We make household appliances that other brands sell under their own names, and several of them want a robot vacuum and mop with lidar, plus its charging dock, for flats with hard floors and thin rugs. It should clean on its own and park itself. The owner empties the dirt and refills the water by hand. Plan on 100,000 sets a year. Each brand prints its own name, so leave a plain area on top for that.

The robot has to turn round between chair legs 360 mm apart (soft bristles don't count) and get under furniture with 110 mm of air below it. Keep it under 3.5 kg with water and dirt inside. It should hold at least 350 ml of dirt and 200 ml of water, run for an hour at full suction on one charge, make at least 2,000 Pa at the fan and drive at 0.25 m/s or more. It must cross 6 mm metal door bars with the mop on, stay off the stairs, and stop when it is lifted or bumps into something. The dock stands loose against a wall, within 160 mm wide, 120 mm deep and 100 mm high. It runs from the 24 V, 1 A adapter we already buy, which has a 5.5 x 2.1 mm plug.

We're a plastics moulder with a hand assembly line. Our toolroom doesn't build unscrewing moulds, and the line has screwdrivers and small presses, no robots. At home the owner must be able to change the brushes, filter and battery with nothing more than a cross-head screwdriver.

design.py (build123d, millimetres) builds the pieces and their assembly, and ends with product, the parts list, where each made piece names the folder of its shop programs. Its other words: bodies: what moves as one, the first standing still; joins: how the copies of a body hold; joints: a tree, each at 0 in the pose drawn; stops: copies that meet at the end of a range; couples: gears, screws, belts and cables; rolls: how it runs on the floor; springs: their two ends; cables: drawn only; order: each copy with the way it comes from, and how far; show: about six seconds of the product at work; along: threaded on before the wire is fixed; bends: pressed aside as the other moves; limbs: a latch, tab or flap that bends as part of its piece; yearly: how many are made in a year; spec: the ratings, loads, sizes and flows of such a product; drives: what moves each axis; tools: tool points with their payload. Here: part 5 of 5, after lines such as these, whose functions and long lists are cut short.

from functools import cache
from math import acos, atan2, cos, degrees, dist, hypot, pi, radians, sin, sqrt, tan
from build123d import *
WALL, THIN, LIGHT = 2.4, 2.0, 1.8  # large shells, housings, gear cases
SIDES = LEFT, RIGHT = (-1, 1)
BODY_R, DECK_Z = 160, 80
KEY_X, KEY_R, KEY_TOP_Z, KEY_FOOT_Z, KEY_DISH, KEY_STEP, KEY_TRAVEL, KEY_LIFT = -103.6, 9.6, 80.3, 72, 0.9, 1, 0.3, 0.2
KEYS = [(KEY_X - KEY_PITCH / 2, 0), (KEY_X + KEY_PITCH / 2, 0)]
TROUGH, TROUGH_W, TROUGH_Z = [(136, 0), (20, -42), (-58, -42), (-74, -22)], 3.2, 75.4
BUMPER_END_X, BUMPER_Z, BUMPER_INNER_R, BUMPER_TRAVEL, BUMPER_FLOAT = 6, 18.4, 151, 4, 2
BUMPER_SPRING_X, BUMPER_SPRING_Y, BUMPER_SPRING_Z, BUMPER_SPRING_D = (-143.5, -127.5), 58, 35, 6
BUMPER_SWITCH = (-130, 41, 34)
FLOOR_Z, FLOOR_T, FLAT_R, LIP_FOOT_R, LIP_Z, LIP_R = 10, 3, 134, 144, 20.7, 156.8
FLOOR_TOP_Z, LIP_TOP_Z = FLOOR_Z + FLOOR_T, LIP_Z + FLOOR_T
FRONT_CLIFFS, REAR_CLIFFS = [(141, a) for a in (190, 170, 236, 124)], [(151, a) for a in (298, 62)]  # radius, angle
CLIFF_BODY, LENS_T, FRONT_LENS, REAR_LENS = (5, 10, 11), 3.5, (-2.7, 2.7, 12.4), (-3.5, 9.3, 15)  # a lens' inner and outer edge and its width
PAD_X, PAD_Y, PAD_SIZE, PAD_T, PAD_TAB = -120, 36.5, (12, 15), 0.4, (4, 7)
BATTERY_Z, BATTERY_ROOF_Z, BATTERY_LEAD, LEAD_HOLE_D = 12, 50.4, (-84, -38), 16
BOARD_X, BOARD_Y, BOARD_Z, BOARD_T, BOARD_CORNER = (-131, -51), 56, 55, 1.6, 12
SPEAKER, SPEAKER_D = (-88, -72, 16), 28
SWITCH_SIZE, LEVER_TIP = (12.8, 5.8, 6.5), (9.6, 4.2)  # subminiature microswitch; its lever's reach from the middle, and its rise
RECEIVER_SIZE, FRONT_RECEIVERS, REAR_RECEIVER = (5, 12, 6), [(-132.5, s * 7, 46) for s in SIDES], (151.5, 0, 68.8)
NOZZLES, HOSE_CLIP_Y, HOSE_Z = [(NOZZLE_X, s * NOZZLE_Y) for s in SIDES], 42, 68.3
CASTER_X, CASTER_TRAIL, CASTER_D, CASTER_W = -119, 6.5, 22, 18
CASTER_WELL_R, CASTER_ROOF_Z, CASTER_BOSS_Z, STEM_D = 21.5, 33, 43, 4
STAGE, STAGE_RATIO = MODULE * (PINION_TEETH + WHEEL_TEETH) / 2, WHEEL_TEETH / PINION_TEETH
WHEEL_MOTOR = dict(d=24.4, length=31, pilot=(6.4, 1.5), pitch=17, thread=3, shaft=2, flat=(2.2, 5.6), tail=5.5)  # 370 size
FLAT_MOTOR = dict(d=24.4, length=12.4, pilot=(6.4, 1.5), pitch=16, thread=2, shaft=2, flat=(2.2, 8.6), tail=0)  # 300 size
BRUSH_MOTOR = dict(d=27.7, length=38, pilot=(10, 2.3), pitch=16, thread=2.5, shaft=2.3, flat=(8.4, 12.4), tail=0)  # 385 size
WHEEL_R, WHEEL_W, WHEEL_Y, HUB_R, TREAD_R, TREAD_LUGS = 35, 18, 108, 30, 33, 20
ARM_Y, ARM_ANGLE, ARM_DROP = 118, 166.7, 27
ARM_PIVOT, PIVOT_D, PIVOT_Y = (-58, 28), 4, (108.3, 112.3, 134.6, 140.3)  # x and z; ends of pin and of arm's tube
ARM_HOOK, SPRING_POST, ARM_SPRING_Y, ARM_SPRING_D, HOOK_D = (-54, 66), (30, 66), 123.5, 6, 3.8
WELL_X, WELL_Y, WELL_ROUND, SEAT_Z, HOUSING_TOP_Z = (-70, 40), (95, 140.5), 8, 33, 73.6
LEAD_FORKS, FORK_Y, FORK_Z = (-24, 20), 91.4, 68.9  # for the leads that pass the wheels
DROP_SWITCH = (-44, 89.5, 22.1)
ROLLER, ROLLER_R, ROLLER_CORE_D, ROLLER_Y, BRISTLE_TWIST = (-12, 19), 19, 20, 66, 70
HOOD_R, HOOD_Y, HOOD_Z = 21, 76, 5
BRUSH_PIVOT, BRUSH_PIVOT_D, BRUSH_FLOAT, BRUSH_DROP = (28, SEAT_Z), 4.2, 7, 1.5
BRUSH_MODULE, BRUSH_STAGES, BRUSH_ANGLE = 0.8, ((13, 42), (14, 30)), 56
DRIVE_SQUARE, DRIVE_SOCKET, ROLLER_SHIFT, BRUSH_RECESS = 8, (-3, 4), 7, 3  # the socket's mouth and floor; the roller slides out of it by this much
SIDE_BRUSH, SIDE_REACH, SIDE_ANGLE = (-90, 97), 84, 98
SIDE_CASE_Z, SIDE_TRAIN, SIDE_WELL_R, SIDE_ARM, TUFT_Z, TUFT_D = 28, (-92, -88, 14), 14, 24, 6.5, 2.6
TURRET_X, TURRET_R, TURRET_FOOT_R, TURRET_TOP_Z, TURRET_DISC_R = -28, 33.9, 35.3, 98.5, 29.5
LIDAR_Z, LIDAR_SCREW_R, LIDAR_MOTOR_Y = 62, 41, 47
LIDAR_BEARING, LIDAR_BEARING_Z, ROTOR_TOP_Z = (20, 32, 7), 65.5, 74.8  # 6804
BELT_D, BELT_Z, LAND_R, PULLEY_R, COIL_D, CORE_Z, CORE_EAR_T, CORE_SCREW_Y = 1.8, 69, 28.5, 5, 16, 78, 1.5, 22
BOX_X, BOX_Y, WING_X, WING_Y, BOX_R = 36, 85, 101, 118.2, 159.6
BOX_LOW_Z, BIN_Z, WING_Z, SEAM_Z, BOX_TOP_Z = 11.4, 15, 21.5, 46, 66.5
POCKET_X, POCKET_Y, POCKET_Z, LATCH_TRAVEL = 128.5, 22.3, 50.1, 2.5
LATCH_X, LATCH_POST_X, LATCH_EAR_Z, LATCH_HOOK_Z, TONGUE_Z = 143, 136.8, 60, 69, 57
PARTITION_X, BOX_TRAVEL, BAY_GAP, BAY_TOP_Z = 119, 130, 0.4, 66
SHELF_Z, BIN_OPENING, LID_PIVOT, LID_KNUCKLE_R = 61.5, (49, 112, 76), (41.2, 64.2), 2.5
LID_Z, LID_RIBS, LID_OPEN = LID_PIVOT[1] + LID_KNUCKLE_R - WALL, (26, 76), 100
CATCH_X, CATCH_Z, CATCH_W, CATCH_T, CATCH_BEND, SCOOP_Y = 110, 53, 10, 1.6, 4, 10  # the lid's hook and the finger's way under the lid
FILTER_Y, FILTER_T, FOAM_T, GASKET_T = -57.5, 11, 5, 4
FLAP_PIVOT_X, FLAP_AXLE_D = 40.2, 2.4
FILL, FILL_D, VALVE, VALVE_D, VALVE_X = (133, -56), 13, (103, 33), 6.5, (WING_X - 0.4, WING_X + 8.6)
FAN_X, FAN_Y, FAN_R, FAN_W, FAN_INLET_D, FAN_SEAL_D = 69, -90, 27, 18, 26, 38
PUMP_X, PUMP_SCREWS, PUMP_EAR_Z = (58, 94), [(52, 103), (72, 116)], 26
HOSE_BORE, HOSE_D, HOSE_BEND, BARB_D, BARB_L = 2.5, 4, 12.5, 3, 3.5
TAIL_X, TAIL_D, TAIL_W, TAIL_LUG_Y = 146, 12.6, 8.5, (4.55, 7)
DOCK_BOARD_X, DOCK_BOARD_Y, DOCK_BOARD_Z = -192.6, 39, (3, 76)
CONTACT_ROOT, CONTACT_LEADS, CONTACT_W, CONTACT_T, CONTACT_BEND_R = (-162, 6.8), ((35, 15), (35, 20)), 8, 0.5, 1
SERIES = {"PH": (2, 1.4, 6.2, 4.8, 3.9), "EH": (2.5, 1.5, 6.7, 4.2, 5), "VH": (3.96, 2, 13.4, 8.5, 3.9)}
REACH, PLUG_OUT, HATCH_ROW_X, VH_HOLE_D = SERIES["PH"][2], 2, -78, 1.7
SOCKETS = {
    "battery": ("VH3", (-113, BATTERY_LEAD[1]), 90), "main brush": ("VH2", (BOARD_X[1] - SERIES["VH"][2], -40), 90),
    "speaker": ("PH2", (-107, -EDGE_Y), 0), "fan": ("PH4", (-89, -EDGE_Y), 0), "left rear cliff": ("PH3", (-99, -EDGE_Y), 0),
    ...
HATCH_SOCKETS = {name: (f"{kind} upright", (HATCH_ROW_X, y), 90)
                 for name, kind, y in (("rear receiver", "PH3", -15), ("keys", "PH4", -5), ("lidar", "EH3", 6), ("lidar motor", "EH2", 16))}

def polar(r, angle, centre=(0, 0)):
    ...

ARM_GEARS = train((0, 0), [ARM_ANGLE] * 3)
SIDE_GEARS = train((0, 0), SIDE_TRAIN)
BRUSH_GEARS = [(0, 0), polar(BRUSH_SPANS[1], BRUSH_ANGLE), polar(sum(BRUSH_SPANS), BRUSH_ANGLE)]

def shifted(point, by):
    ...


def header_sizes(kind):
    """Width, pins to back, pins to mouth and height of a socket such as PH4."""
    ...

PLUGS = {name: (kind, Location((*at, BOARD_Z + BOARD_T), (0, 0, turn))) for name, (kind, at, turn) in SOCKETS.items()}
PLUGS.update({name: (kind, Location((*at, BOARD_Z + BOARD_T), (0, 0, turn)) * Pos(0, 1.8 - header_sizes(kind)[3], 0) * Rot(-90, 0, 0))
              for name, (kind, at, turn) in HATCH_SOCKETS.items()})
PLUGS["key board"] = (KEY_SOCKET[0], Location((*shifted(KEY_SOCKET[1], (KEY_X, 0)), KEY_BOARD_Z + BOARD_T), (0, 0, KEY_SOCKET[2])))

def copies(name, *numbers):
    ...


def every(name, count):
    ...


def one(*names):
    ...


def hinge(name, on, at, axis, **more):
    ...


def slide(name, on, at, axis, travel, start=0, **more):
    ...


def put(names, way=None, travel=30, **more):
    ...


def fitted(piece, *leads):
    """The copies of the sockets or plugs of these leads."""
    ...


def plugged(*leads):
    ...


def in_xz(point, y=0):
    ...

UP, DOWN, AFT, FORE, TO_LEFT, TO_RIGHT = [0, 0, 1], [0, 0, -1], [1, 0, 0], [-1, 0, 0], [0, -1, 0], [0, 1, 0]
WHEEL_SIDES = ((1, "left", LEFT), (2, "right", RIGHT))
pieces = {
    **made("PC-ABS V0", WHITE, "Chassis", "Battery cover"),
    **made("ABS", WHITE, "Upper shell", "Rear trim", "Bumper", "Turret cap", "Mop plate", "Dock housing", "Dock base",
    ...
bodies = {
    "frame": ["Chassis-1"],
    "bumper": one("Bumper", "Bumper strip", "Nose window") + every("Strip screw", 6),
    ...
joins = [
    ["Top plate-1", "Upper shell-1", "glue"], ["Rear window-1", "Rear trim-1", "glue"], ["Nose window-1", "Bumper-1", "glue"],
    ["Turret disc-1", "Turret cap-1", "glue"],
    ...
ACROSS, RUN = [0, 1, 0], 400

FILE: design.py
joints = [
    slide("bumper", "frame", (-BODY_R, 0, BUMPER_SPRING_Z), AFT, BUMPER_TRAVEL),  # it also swings 0.4 degrees each way about the nose peg
    *[slide(name, "frame", (*KEYS[k], DECK_Z), DOWN, KEY_TRAVEL, -KEY_LIFT, holds_by=[f"Key switch-{k + 1}", f"Key switch plunger-{k + 1}"])
      for k, name in enumerate(("power key", "home key"))],
    hinge("caster", "frame", (CASTER_X, 0, CASTER_ROOF_Z), UP),
    hinge("caster roller", "caster", (CASTER_X + CASTER_TRAIL, 0, CASTER_D / 2), ACROSS),
    hinge("brush frame", "frame", in_xz(BRUSH_PIVOT), ACROSS, range=[-BRUSH_DROP, BRUSH_FLOAT], holds_by="load",
          lifted=True),  # the floor carries it by the bristles
    *[hinge(name, "brush frame", in_xz(shifted(c, ROLLER), -HOOD_Y), ACROSS) for name, c in zip(("main brush", "brush cluster", "brush rotor"), BRUSH_GEARS)],
    *[hinge(name, "frame", (*shifted(c, SIDE_BRUSH), SIDE_CASE_Z), UP)
      for name, c in zip(("side brush", "side second gear", "side first gear", "side rotor"), SIDE_GEARS)],
    hinge("lidar", "frame", (TURRET_X, 0, BELT_Z), UP),
    hinge("lidar motor", "frame", (TURRET_X, LIDAR_MOTOR_Y, BELT_Z), UP),
    hinge("fan", "frame", (FAN_X, FAN_Y - FAN_W, SEAM_Z), ACROSS),
    slide("box", "frame", (BOX_R, 0, SEAM_Z), AFT, BOX_TRAVEL, comes_out=True, after={"latch": LATCH_TRAVEL}),
    hinge("lid", "box", in_xz(LID_PIVOT), TO_LEFT, range=[0, LID_OPEN], after={"latch": LATCH_TRAVEL, "box": BOX_TRAVEL, "lid catch": CATCH_BEND},
          holds_by=["Box lid-1", "Box top-1"]),
    hinge("flap", "box", (FLAP_PIVOT_X, 0, SEAM_Z), TO_LEFT, range=[0, 130], holds_by="load"),
    slide("latch", "box", (LATCH_POST_X, 0, LATCH_EAR_Z), DOWN, LATCH_TRAVEL),
    hinge("tail roller", "box", (TAIL_X, 0, TAIL_D / 2), ACROSS),
    slide("dock", "frame", (PAD_X, 0, FLOOR_Z), FORE, RUN, loose=True),
]

stops = [
    {"joint": "bumper", "at": 0, "between": ["Bumper strip-1", "Chassis-1"]},
    {"joint": "bumper", "at": BUMPER_TRAVEL, "between": ["Bumper strip-1", "Chassis-1"]},
    {"joint": "brush frame", "at": -BRUSH_DROP, "between": ["Brush end plate-1", "Chassis-1"]},
    {"joint": "brush frame", "at": BRUSH_FLOAT, "between": ["Brush hood-1", "Upper shell-1"]},
    {"joint": "box", "at": 0, "between": ["Box tub-1", "Chassis-1"]},
    {"joint": "lid", "at": 0, "between": ["Lid gasket-1", "Box top-1"]}, {"joint": "lid", "at": LID_OPEN, "between": ["Box lid-1", "Box top-1"]},
    {"joint": "latch", "at": 0, "between": ["Box latch-1", "Latch washer-1"]}, {"joint": "latch", "at": LATCH_TRAVEL, "between": ["Box latch-1", "Box top-1"]},
    *[stop for k, name in ((1, "power key"), (2, "home key")) for stop in (
        {"joint": name, "at": -KEY_LIFT, "between": [f"Key-{k}", "Upper shell-1"]},
        {"joint": name, "at": KEY_TRAVEL, "between": [f"Key switch plunger-{k}", f"Key switch-{k}"]})],
]

couples = [
    {"follows": "brush cluster", "drive": "main brush", "ratio": -BRUSH_STAGES[1][1] / BRUSH_STAGES[1][0],
     "between": ["Brush cluster gear-1", "Brush drive gear-1"]},
    {"follows": "brush rotor", "drive": "brush cluster", "ratio": -BRUSH_STAGES[0][1] / BRUSH_STAGES[0][0],
     "between": ["Brush pinion-1", "Brush cluster gear-1"]},
    {"follows": "lidar motor", "drive": "lidar", "between": ["Lidar pulley-1", "Lidar rotor-1"], "belt": "Lidar belt-1"},
]

springs = [
    *[{"copy": f"Bumper spring-{k}", "from": ["bumper", [BUMPER_SPRING_X[0], s * BUMPER_SPRING_Y, BUMPER_SPRING_Z]],
       "to": ["frame", [BUMPER_SPRING_X[1], s * BUMPER_SPRING_Y, BUMPER_SPRING_Z]]} for k, _, s in WHEEL_SIDES],
    {"copy": "Latch spring-1", "from": ["box", [LATCH_POST_X, 0, POCKET_Z]], "to": ["latch", [LATCH_POST_X, 0, LATCH_EAR_Z]]},
]

# At the joint, after the gearing: N m rated and peak, degrees a second.
drives = [
    {"joint": "main brush", "by": one("Brush motor", "Brush motor rotor"), "rated": 0.065, "peak": 0.3, "speed": 7800},
    {"joint": "side brush", "by": ["Flat motor-1", "Flat motor rotor-1"], "rated": 0.04, "peak": 0.15, "speed": 960},
    {"joint": "lidar", "by": ["Flat motor-2", "Flat motor rotor-2"], "rated": 0.004, "peak": 0.015, "speed": 1980},
    {"joint": "fan", "by": one("Blower", "Blower impeller"), "rated": 0.01, "peak": 0.02, "speed": 108000},
]


def gearbox_steps(k, case, cover, motor_copies, motor_screws, out):
    """Building one three-stage gearbox; out is the way in which its case opens. The press bears on the axle's end when the output gear goes on."""
    back = [-v for v in out]
    return [put(case), {"group": f"axle {k}", "steps": [put(f"Axle-{k}"), put([f"Axle bearing inner-{k}", f"Axle bearing outer-{k}"], back)]},
            put(f"@axle {k}", out, 45), put(copies("Gear pin", 2 * k - 1, 2 * k), out), put(motor_copies, back), put(motor_screws, out),
            put(f"Motor pinion-{k}", out), put(f"Cluster gear-{2 * k}", out), put(f"Cluster gear-{2 * k - 1}", out), put(f"Output gear-{k}", out),
            put(cover, out), put(copies("Gear cover screw", 3 * k - 2, 3 * k - 1, 3 * k), out)]


for k, stem, case, rotor in ((1, "left", "Left arm case-1", "Wheel motor rotor-1"), (2, "right", "Right arm case-1", "Wheel motor rotor-2"),
                             (3, "side", "Side gear case-1", "Flat motor rotor-1")):
    chain = [(f"{stem} wheel" if k < 3 else "side brush", f"Output gear-{k}"), (f"{stem} second gear", f"Cluster gear-{2 * k - 1}"),
             (f"{stem} first gear", f"Cluster gear-{2 * k}"), (f"{stem} rotor", f"Motor pinion-{k}")]
    couples += [{"follows": b, "drive": a, "ratio": -STAGE_RATIO, "between": [gear_b, gear_a]} for (a, gear_a), (b, gear_b) in zip(chain, chain[1:])]
    joins += [[f"Axle bearing outer-{k}", case, "press"], [f"Axle bearing inner-{k}", f"Axle-{k}", "press"], [f"Output gear-{k}", f"Axle-{k}", "press"],
              [f"Motor pinion-{k}", rotor, "press"], *[[c, case, "press"] for c in copies("Gear pin", 2 * k - 1, 2 * k)]]

wheel_steps = []
for k, stem, side in WHEEL_SIDES:
    arm, name, out, inward = f"{stem} arm", stem.capitalize(), [0, side, 0], [0, -side, 0]
    bodies[arm] = one(f"{name} arm case", f"{name} arm cover") + [f"Wheel motor-{k}", f"Encoder board-{k}",
        f"Axle bearing outer-{k}"] + copies("Gear pin", 2 * k - 1, 2 * k) \
        + copies("Wheel motor screw", 2 * k - 1, 2 * k) + copies("Gear cover screw", 3 * k - 2, 3 * k - 1, 3 * k)
    bodies[f"{stem} wheel"] = [f"{piece}-{k}" for piece in ("Wheel hub", "Tyre", "Axle", "Axle nut", "Output gear", "Axle bearing inner")]
    bodies[f"{stem} second gear"], bodies[f"{stem} first gear"] = [f"Cluster gear-{2 * k - 1}"], [f"Cluster gear-{2 * k}"]
    bodies[f"{stem} rotor"] = [f"{piece}-{k}" for piece in ("Wheel motor rotor", "Motor pinion", "Encoder magnet")]
    joints.append(hinge(arm, "frame", in_xz(ARM_PIVOT, side * ARM_SPRING_Y), ACROSS, range=[0, ARM_DROP], lifted=True))
    joints += [hinge(f"{stem} {part}", arm, in_xz(shifted(c, (0, WHEEL_R)), side * ARM_Y), ACROSS)
               for part, c in zip(("wheel", "second gear", "first gear", "rotor"), ARM_GEARS)]
    stops += [{"joint": arm, "at": 0, "between": [f"{name} arm case-1", f"{name} wheel housing-1"]},
              {"joint": arm, "at": ARM_DROP, "between": [f"{name} arm case-1", "Chassis-1"]}]
    springs.append({"copy": f"Arm spring-{k}", "from": [arm, [ARM_HOOK[0] + HOOK_D / 2, side * ARM_SPRING_Y, ARM_HOOK[1]]],
                    "to": ["frame", [SPRING_POST[0] - HOOK_D / 2, side * ARM_SPRING_Y, SPRING_POST[1]]]})
    drives.append({"joint": f"{stem} wheel", "by": [f"Wheel motor-{k}", f"Wheel motor rotor-{k}"], "rated": 0.12, "peak": 0.5, "speed": 492})
    joins += [[f"Tyre-{k}", f"Wheel hub-{k}", "overmould"], [f"Encoder board-{k}", f"Wheel motor-{k}", "solder"],
              [f"Encoder magnet-{k}", f"Wheel motor rotor-{k}", "press"]]
    wheel_steps += [
        {"group": f"{stem} wheel", "steps": [put(f"Wheel hub-{k}"), put(f"Tyre-{k}", out)]},
        {"group": arm, "steps": gearbox_steps(k, f"{name} arm case-1", f"{name} arm cover-1", [f"Wheel motor-{k}", f"Wheel motor rotor-{k}"],
            copies("Wheel motor screw", 2 * k - 1, 2 * k), out)
         + [put(f"Encoder board-{k}", inward), put(f"Encoder magnet-{k}", inward), put(f"@{stem} wheel", inward), put(f"Axle nut-{k}", inward)]},
        put(f"@{arm}", UP, 90), put(f"Pivot pin-{k}", out, 50), put(f"Arm spring-{k}", UP), put(f"{name} wheel housing-1", UP, 60),
        put(copies("Housing screw", 3 * k - 2, 3 * k - 1, 3 * k), UP, 60),
    ]

order = [
    put("Chassis-1"),
    put(every("Charging pad", 2) + every("Cliff sensor", 4) + every("Rear cliff sensor", 2), DOWN),
    put(every("Nozzle", 2) + every("Infrared receiver", 2) + one("Speaker", "Battery connector"), UP, 70),
    *[put([f"Microswitch-{k}", f"Microswitch lever-{k}"], UP, 60) for k in (1, 2, 3, 4)],
    {"group": "caster", "steps": [put("Caster fork-1"), put("Caster stem-1", DOWN, 45), put("Caster roller-1", DOWN), put("Caster pin-1", TO_LEFT, 40)]},
    put("@caster", DOWN, 50), put("Caster clip-1", AFT, 8, path=[[7, 0, 0], [0, 0, 40]]),
    {"group": "brush unit", "steps": [
        put("Brush gear case-1"), put(one("Drive bearing inner", "Drive bearing outer"), TO_LEFT), put("Brush drive gear-1", TO_LEFT),
        put(one("Brush motor", "Brush motor rotor"), TO_RIGHT),
        put(every("Brush motor screw", 2), TO_LEFT), put("Brush gear pin-1", TO_LEFT), put("Brush cluster gear-1", TO_LEFT), put("Brush pinion-1", TO_LEFT),
        put("Brush gear cover-1", TO_LEFT),
        put(every("Brush cover screw", 3), TO_LEFT), put("Brush hood-1", TO_RIGHT, 60), put(copies("Hood screw", 1, 2), TO_LEFT),
        put("Brush end plate-1", TO_RIGHT), put(copies("Hood screw", 3, 4), TO_RIGHT), put("Duct seal-1", AFT)]},
    put("@brush unit", UP, 80),
    *wheel_steps,
    {"group": "side gearbox", "steps": gearbox_steps(3, "Side gear case-1", "Side gear cover-1", ["Flat motor-1", "Flat motor rotor-1"],
        copies("Flat motor screw", 1, 2), UP)},
    put("@side gearbox", UP, 70), put(every("Side case screw", 2), UP, 50),
    put(every("Fan mount", 2), UP, 50),
    {"group": "blower", "steps": [put(one("Blower", "Blower impeller")), put("Fan seal-1", TO_RIGHT), put("Fan shoe-1", TO_RIGHT)]},
    put("@blower", UP, 70), put(every("Fan screw", 2), UP, 60),
    put("Water pump-1", UP, 60), put(every("Pump screw", 2), UP, 60), put("Right hose-1", UP, 60), put("Left hose-1", UP, 60),
    {"group": "main board", "steps": [put("Main board-1"), put(fitted("Socket", *SOCKETS, *HATCH_SOCKETS), UP)]},
    put("@main board", UP), put(every("Board screw", 4), UP), *plugged(*SOCKETS),
    {"group": "lid", "steps": [put("Box lid-1"), put("Lid gasket-1", DOWN)]},
    {"group": "box", "steps": [
        put("Box tub-1"), put("Inlet flap-1", UP), put("Dip tube-1", UP, 40), put("Tank valve-1", FORE), put("Box top-1", UP), put("Filter-1", UP, 60),
        put("Filter foam-1", UP, 60), put("@lid", UP), put("Lid pin-1", TO_LEFT), put("Lid pin-2", TO_RIGHT),
        put("Tail roller-1", DOWN), put("Tail pin-1", TO_LEFT, 80),
        put("Fill plug-1", UP), put("Latch spring-1", UP), put("Box latch-1", UP), put("Latch washer-1", UP), put("Latch screw-1", UP)]},
    put("@box", AFT, BOX_TRAVEL + 10),
    {"group": "lidar head", "steps": [put("Lidar rotor-1"), put("Turning coil-1", UP), put("Ranging core-1", UP), put("Lidar hood-1", UP),
                                      put(every("Core screw", 2), DOWN)]},
    {"group": "lidar", "steps": [
        put("Lidar base-1"), put("Fixed coil-1", UP), put(one("Lidar bearing inner", "Lidar bearing outer"), UP), put("@lidar head", UP),
        put(["Flat motor-2", "Flat motor rotor-2"], DOWN),
        put(copies("Flat motor screw", 3, 4), UP), put("Lidar pulley-1", UP), put("Lidar belt-1", in_place="wound"), put("Turret cap-1", UP, 45),
        put("Turret disc-1", UP)]},
    {"group": "key board", "steps": [put("Key board-1"), *[put([f"Key switch-{k}", f"Key switch plunger-{k}"], UP) for k in (1, 2)],
                                     put(fitted("Socket", "key board"), UP), *plugged("key board")]},
    {"group": "rear trim", "steps": [put("Rear trim-1"), put("Rear window-1", AFT), put("Infrared receiver-3", UP)]},
    {"group": "upper shell", "steps": [
        put("Upper shell-1"), put("Key-1", DOWN), put("Key-2", DOWN), put("@key board", DOWN), put(every("Key board screw", 2), DOWN), put("@lidar", DOWN, 80),
        put(every("Lidar screw", 4), DOWN),
        put("@rear trim", DOWN, 60), put(every("Trim screw", 2), DOWN)]},
    put("@upper shell", UP, 90), put(every("Shell screw", 8), DOWN, 80), *plugged(*HATCH_SOCKETS),
    put(every("Bumper spring", 2), FORE),
    {"group": "bumper", "steps": [put("Bumper-1"), put("Nose window-1", AFT)]},
    put("@bumper", FORE, 180), put("Bumper strip-1", DOWN), put(every("Strip screw", 6), DOWN),
    put("Top plate-1", UP),
    put("Battery foam-1", DOWN, 50), put("Battery-1", DOWN, 50), put("Battery cover-1", DOWN), put(every("Battery screw", 2), DOWN),
    {"group": "bearing block", "steps": [put("Bearing block-1"), put(one("Idle bearing inner", "Idle bearing outer"), TO_LEFT)]},
    {"group": "roller", "steps": [
        put("Roller core-1"), put(every("Bristle row", 4), TO_RIGHT, 150), put("Roller drive cap-1", TO_LEFT), put("Roller idle cap-1", TO_RIGHT),
        put("Roller pin-1", TO_RIGHT), put("@bearing block", TO_RIGHT)]},
    put("@roller", path=[[0, ROLLER_SHIFT, 0], [0, 0, -45]]),
    {"group": "guard", "steps": [put("Brush guard-1"), put("Scraper-1", DOWN)]},
    put("@guard", DOWN),
    {"group": "side brush", "steps": [put("Side brush hub-1"),
                                      *[put(f"Side brush tuft-{k}", [*polar(1, SIDE_ANGLE + turn), 0]) for k, turn in ((1, 0), (2, 180))]]},
    put("@side brush", DOWN), put("Side brush nut-1", DOWN),
    {"group": "mop", "steps": [put("Mop plate-1"), put(every("Mop grip", 2), UP), *[put([f"Hook tape-{k}", f"Loop tape-{k}"], DOWN) for k in (1, 2)],
                               put("Mop cloth-1", DOWN)]},
    put("@mop", DOWN),
    {"group": "dock", "steps": [
        put("Dock base-1"), put(every("Dock contact", 2), UP), put(every("Contact screw", 2), UP), put("Dock board-1", UP, 60), put("Dock housing-1", UP, 100),
        put(every("Dock screw", 2) + every("Ramp screw", 2), DOWN, 90), put("Dock window-1", AFT), put(every("Dock foot", 4), DOWN)]},
    put("@dock", FORE, 80),
]

# Rails: the battery gives 14.4 V and up to 10 A through VH plugs, a 10 A fuse and the main switch; cleaning takes 3.1 A, and a jammed brush 7 A for 0.3 s.
#   The power key turns the main switch on, and the controller holds it on. Step-down converters make 3.3 V 2 A, from the battery or the dock, and 5 V 2 A.
#   The dock passes the 24 V 1 A of a double-insulated mains adapter, which isn't drawn, through a 1.5 A fuse to the contacts, plus on
#   the right; the pads feed, by the only five-way plug, a charger that needs no controller: 0.83 A up to 16.8 V, with the pack's thermistor.
# 14.4 V: each wheel motor on a DRV8870 bridge limited to 1.65 A, with its encoder in the same six-core lead; the brush motor on a MOSFET with
#   a shunt, a 1.1 A resettable fuse and a VH plug; the blower, held to 20 W, on its own driver, with PWM and tacho.
# 5 V, off unless the robot works: side brush motor (with a shunt and a 0.35 A resettable fuse), lidar motor and pump on a MOSFET each; the lidar's sender
#   coil with its serial line; the speaker's amplifier. What hangs on this rail without a fuse has an EH plug, which fits no sensor's or switch's socket.
# 3.3 V: controller, mapping computer with Wi-Fi, and gyroscope; six cliff sensors, three infrared receivers, two bumper and two drop switches and
#   the key board, each on inputs of its own.
# Stop: at either key, a dropped wheel, a cliff or a jam the controller brakes the wheels and turns the other drivers off; pull-downs hold all off
#   while it resets. A long press on the power key opens the main switch.
BEND_R, SIGNAL_D, MOTOR_D, SUPPLY_D, BATTERY_D = 5.5, 0.8, 1.0, 1.4, 1.8  # the leads' bend radius, and their cores' diameters
RED, MINUS = "#b02018 rubber", "black rubber"
CORE_COLOURS = (RED, MINUS, "#e0c020 rubber", "#e6e6e0 rubber", "#2050b0 rubber", "#208040 rubber")


def rounded(vector, digits):
    return [round(v, digits) for v in vector]


def cores(count, d, stations, colours=CORE_COLOURS):
    """The cores of one lead, side by side round its centre line. A station is a body, a point and a direction."""
    spread, paths = (d + 0.05) / 2 / sin(pi / count) if count > 1 else 0, []
    for k in range(count):
        last = stations[0][2]
        offset = (Vector(UP if abs(last.Z) < 0.9 else AFT).cross(last).normalized() * spread).rotate(Axis((0, 0, 0), last), 360 * k / count)
        paths.append([])
        for body, point, way in stations:
            if last.get_angle(way) > 0.01:
                offset = offset.rotate(Axis((0, 0, 0), last.cross(way)), last.get_angle(way))
            paths[-1].append([body, rounded(point + offset, 2), rounded(way, 3)])
            last = way
    return [{"d": d, "finish": colour, "through": path} for path, colour in zip(paths, colours)]


def lead(count, d, corners, body="frame", last_body=None, colours=CORE_COLOURS):
    """A lead along straight lines whose corners are rounded; its end may be on another body."""
    points = [Vector(c) for c in corners]
    ways = [(b - a).normalized() for a, b in zip(points, points[1:])]
    stations = [(body, points[0], ways[0])]
    for corner, before, after in zip(points[1:], ways, ways[1:]):
        back = BEND_R * tan(radians(before.get_angle(after)) / 2)
        stations += [(body, corner - before * back, before), (body, corner + after * back, after)]
    return cores(count, d, stations + [(last_body or body, points[-1], ways[-1])], colours)


def from_plug(name, out, aside=0):
    """The first two corners of a lead: the back of its plug, and a point this far out."""
    _, _, reach, height = header_sizes(PLUGS[name][0])
    return [(PLUGS[name][1] * Pos(aside, -reach - PLUG_OUT - step, height / 2)).position for step in (0, out)]


def onto(end, way, straight):
    """The last two corners of a lead, which arrives this way."""
    return [Vector(end) - Vector(way) * straight, Vector(end)]


def past_wheel(side, z):
    """The corners of a lead that lies in the forks of a wheel housing."""
    return [(x, side * (WELL_Y[0] - 0.9), FORK_Z + z) for x in (LEAD_FORKS[0] - 6, LEAD_FORKS[1] + 20)]


CLIFF_TOPS = [(*polar(r, a), LIP_Z + CLIFF_BODY[2]) for r, a in FRONT_CLIFFS + REAR_CLIFFS]
SIDE_MOTOR, BRUSH_MOTOR_AT, WHEEL_MOTOR_AT = shifted(SIDE_GEARS[3], SIDE_BRUSH), shifted(BRUSH_GEARS[2], ROLLER), shifted(ARM_GEARS[3], (0, WHEEL_R))
FLAT_MOTOR_R, TROUGH_LEAD_Z = FLAT_MOTOR["d"] / 2, TROUGH_Z + 1

cables = [
    *lead(3, BATTERY_D, from_plug("battery", BATTERY_LEAD[0] - from_plug("battery", 0)[0].X) + [(*BATTERY_LEAD, BOARD_Z)]),
    *lead(2, SIGNAL_D, from_plug("speaker", 8) + [(-98, -70, 38)] + onto((*SPEAKER[:2], SPEAKER[2] + 6.5), DOWN, 6)),
    *lead(3, SIGNAL_D, from_plug("left rear cliff", 15) + [(-62, -86, 69), *past_wheel(LEFT, 3.6), (47, -114, 65)] + onto(CLIFF_TOPS[4], DOWN, 4)),
    *lead(3, SIGNAL_D, from_plug("right rear cliff", 15) + [(-62, 86, 69), *past_wheel(RIGHT, 3.2), (48, 110, 64)] + onto(CLIFF_TOPS[5], DOWN, 4)),
    *lead(4, MOTOR_D, from_plug("fan", 12) + [(-60, -82, 66), *past_wheel(LEFT, 1.3), (43, -112, 65)]
          + onto((FAN_X - 14, FAN_Y - FAN_W - 5, SEAM_Z), AFT, 11)),
    *lead(2, MOTOR_D, from_plug("pump", 12) + [(-60, 82, 66), *past_wheel(RIGHT, 1.1), (45, 103, 60)] + onto((PUMP_X[0], VALVE[0], VALVE[1] + 1), AFT, 12)),
    *lead(2, MOTOR_D, from_plug("side brush", 6) + [(-114, 64, 52), (-114, 66, 26)] + onto((SIDE_MOTOR[0] - FLAT_MOTOR_R, SIDE_MOTOR[1], 20), AFT, 16)),
    *lead(2, SUPPLY_D, from_plug("main brush", 5) + [(-20, -26, 55)]
          + onto((BRUSH_MOTOR_AT[0] - 8, BRUSH_MOTOR["length"] - HOOD_Y, BRUSH_MOTOR_AT[1] + 2), TO_LEFT, 14), last_body="brush frame"),
    # These four belong to the upper shell, and are plugged in through its hatch.
    *lead(3, SIGNAL_D, from_plug("rear receiver", 11) + [(x, y, TROUGH_LEAD_Z) for x, y in TROUGH[::-1]]
          + onto((REAR_RECEIVER[0] - RECEIVER_SIZE[0] / 2, 0, REAR_RECEIVER[2] + 4.2), AFT, 5)),
    *lead(4, SIGNAL_D, from_plug("keys", 6) + [(-68, 3, 70)] + from_plug("key board", 14)[::-1]),
    *lead(3, SIGNAL_D, from_plug("lidar", 9) + [(-72, 36, 73), (-56, 40, 66), (-46, 34, 56)] + onto((TURRET_X, 0, LIDAR_BEARING_Z + 2), UP, 13)),
    *lead(2, MOTOR_D, from_plug("lidar motor", 8) + [(-74, 42, 72), (-58, 45, 66)] + onto((TURRET_X - FLAT_MOTOR_R, LIDAR_MOTOR_Y, 55), AFT, 6)),
]
for (k, stem, s), colour in zip(WHEEL_SIDES, (MINUS, RED)):
    encoder_socket = Vector(WHEEL_MOTOR_AT[0] - 10.2, s * (ARM_Y - WHEEL_MOTOR["length"] - 2.7), WHEEL_MOTOR_AT[1])
    pad_tab, (eye_x, eye_y, eye_z) = (PAD_X, s * (PAD_Y - PAD_SIZE[1] / 2 + 3), FLOOR_TOP_Z + PAD_T), FRONT_RECEIVERS[k - 1]
    contact_root, (lead_y, lead_z) = (CONTACT_ROOT[0] + 4, s * (PAD_Y - CONTACT_W / 2), CONTACT_ROOT[1] + CONTACT_T + 0.2), CONTACT_LEADS[k - 1]
    cables += [
        *cores(6, MOTOR_D, [("frame", from_plug(f"{stem} wheel", 0)[0], Vector(0, s, 0)), (f"{stem} arm", encoder_socket, Vector(AFT))]),
        *lead(2, SIGNAL_D, from_plug(f"{stem} drop", 20) + [(-68, s * 85, 52), (-68, s * 85, 30)]
              + onto((DROP_SWITCH[0] - SWITCH_SIZE[0] / 2, s * DROP_SWITCH[1], DROP_SWITCH[2] + 5.4), AFT, 7)),
        *lead(3, SIGNAL_D, from_plug(f"{stem} front cliff", 6) + onto(CLIFF_TOPS[k - 1], DOWN, 8)),
        *lead(3, SIGNAL_D, from_plug(f"{stem} side cliff", 12) + [(-96, s * 100, 59)] + onto(CLIFF_TOPS[k + 1], DOWN, 22)),
        *lead(3, SIGNAL_D, from_plug(f"{stem} receiver", 6) + [(-139, s * 19, 47), (-121, s * 19, 50)]
              + onto((eye_x + RECEIVER_SIZE[0] / 2, eye_y, eye_z + 4.2), FORE, 9)),
        *lead(2, SIGNAL_D, from_plug(f"{stem} bumper", 6) + [(-139, s * 39, 49)]
              + onto((BUMPER_SWITCH[0], s * BUMPER_SWITCH[1], BUMPER_SWITCH[2] + SWITCH_SIZE[1]), DOWN, 5)),
        *lead(1, SUPPLY_D, from_plug("pads", 6, -s * SERIES["PH"][0]) + [(-141, s * 23, 56), (-128, s * 26, 46)] + onto(pad_tab, DOWN, 20), colours=[colour]),
        *lead(1, SUPPLY_D, [(DOCK_BOARD_X + BOARD_T, lead_y, lead_z), (-181, lead_y, lead_z), (-172, 26 + s * 2, 6)] + onto(contact_root, [0, s, 0], 34 - s * 22),
              "dock", colours=[colour]),
    ]

product = {
    "name": "Robot vacuum and mop with charging dock",
    "yearly": 100000,
    "pieces": pieces,
    "bodies": bodies,
    "joins": joins,
    "joints": joints,
    "stops": stops,
    "couples": couples,
    "springs": springs,
    "limbs": [{"name": "lid catch", "of": "Box lid-1", "box": [[CATCH_X - 3, -CATCH_W, SEAM_Z], [CATCH_X + 2, CATCH_W, LID_Z]],
               "at": [CATCH_X - CATCH_T / 2, 0, LID_Z], "axis": ACROSS, "range": [0, CATCH_BEND]}],
    "drives": drives,
    "tools": [{"on": "Box tub-1", "at": [PARTITION_X, 0, SEAM_Z], "payload_kg": 0.35}],
    "bends": [["Microswitch lever-1", "Wheel motor-1"], ["Microswitch lever-2", "Wheel motor-2"], ["Microswitch lever-3", "Bumper-1"],
              ["Microswitch lever-4", "Bumper-1"], ["Duct seal-1", "Box tub-1"], ["Duct seal-1", "Box top-1"],
              ["Dock contact-1", "Charging pad-1"], ["Dock contact-2", "Charging pad-2"]],
    "rolls": {"along": FORE, "wheels": [["left wheel", "Tyre-1"], ["right wheel", "Tyre-2"], ["caster roller", "Caster roller-1"],
        ["tail roller", "Tail roller-1"]]},
    "cables": cables,
    "order": order,
    "show": [
        {"move": {"lidar": 720}, "seconds": 1},
        {"move": {"roll": -RUN, "dock": RUN, "lidar": 1800}, "seconds": 2},
        {"move": {"roll": -130, "dock": 130, "lidar": 3240, "main brush": -3600, "side brush": 1080, "fan": 7200}, "seconds": 2.5},
        {"move": {"roll": 0, "dock": 0, "lidar": 3960}, "seconds": 1.5},
    ],
    "spec": {
        "grams": 2850,
        "size": [None, None, TURRET_TOP_Z], "volts": 14.4, "watts": 44, "run_hours": 1,  # at full suction, with the fan held to 20 W
        "flows": [
            {"of": "air", "in": [ROLLER[0], 0, HOOD_Z], "out": [FAN_X, 0, SEAM_Z], "open": {"flap": 90}},  # from the floor into the bin
            {"of": "air", "in": [FAN_X, FILTER_Y - 10, SEAM_Z], "out": [FAN_X - 4, FAN_Y - 42, SEAM_Z + 21]},  # from behind the filter to the blower's outlet
            {"of": "water", "in": [132, 37, BOX_LOW_Z + THIN + HOSE_D / 2 + 0.5], "out": [*NOZZLES[1], FLOOR_Z + 1]},  # to the mop's ramp
        ],
    },
}
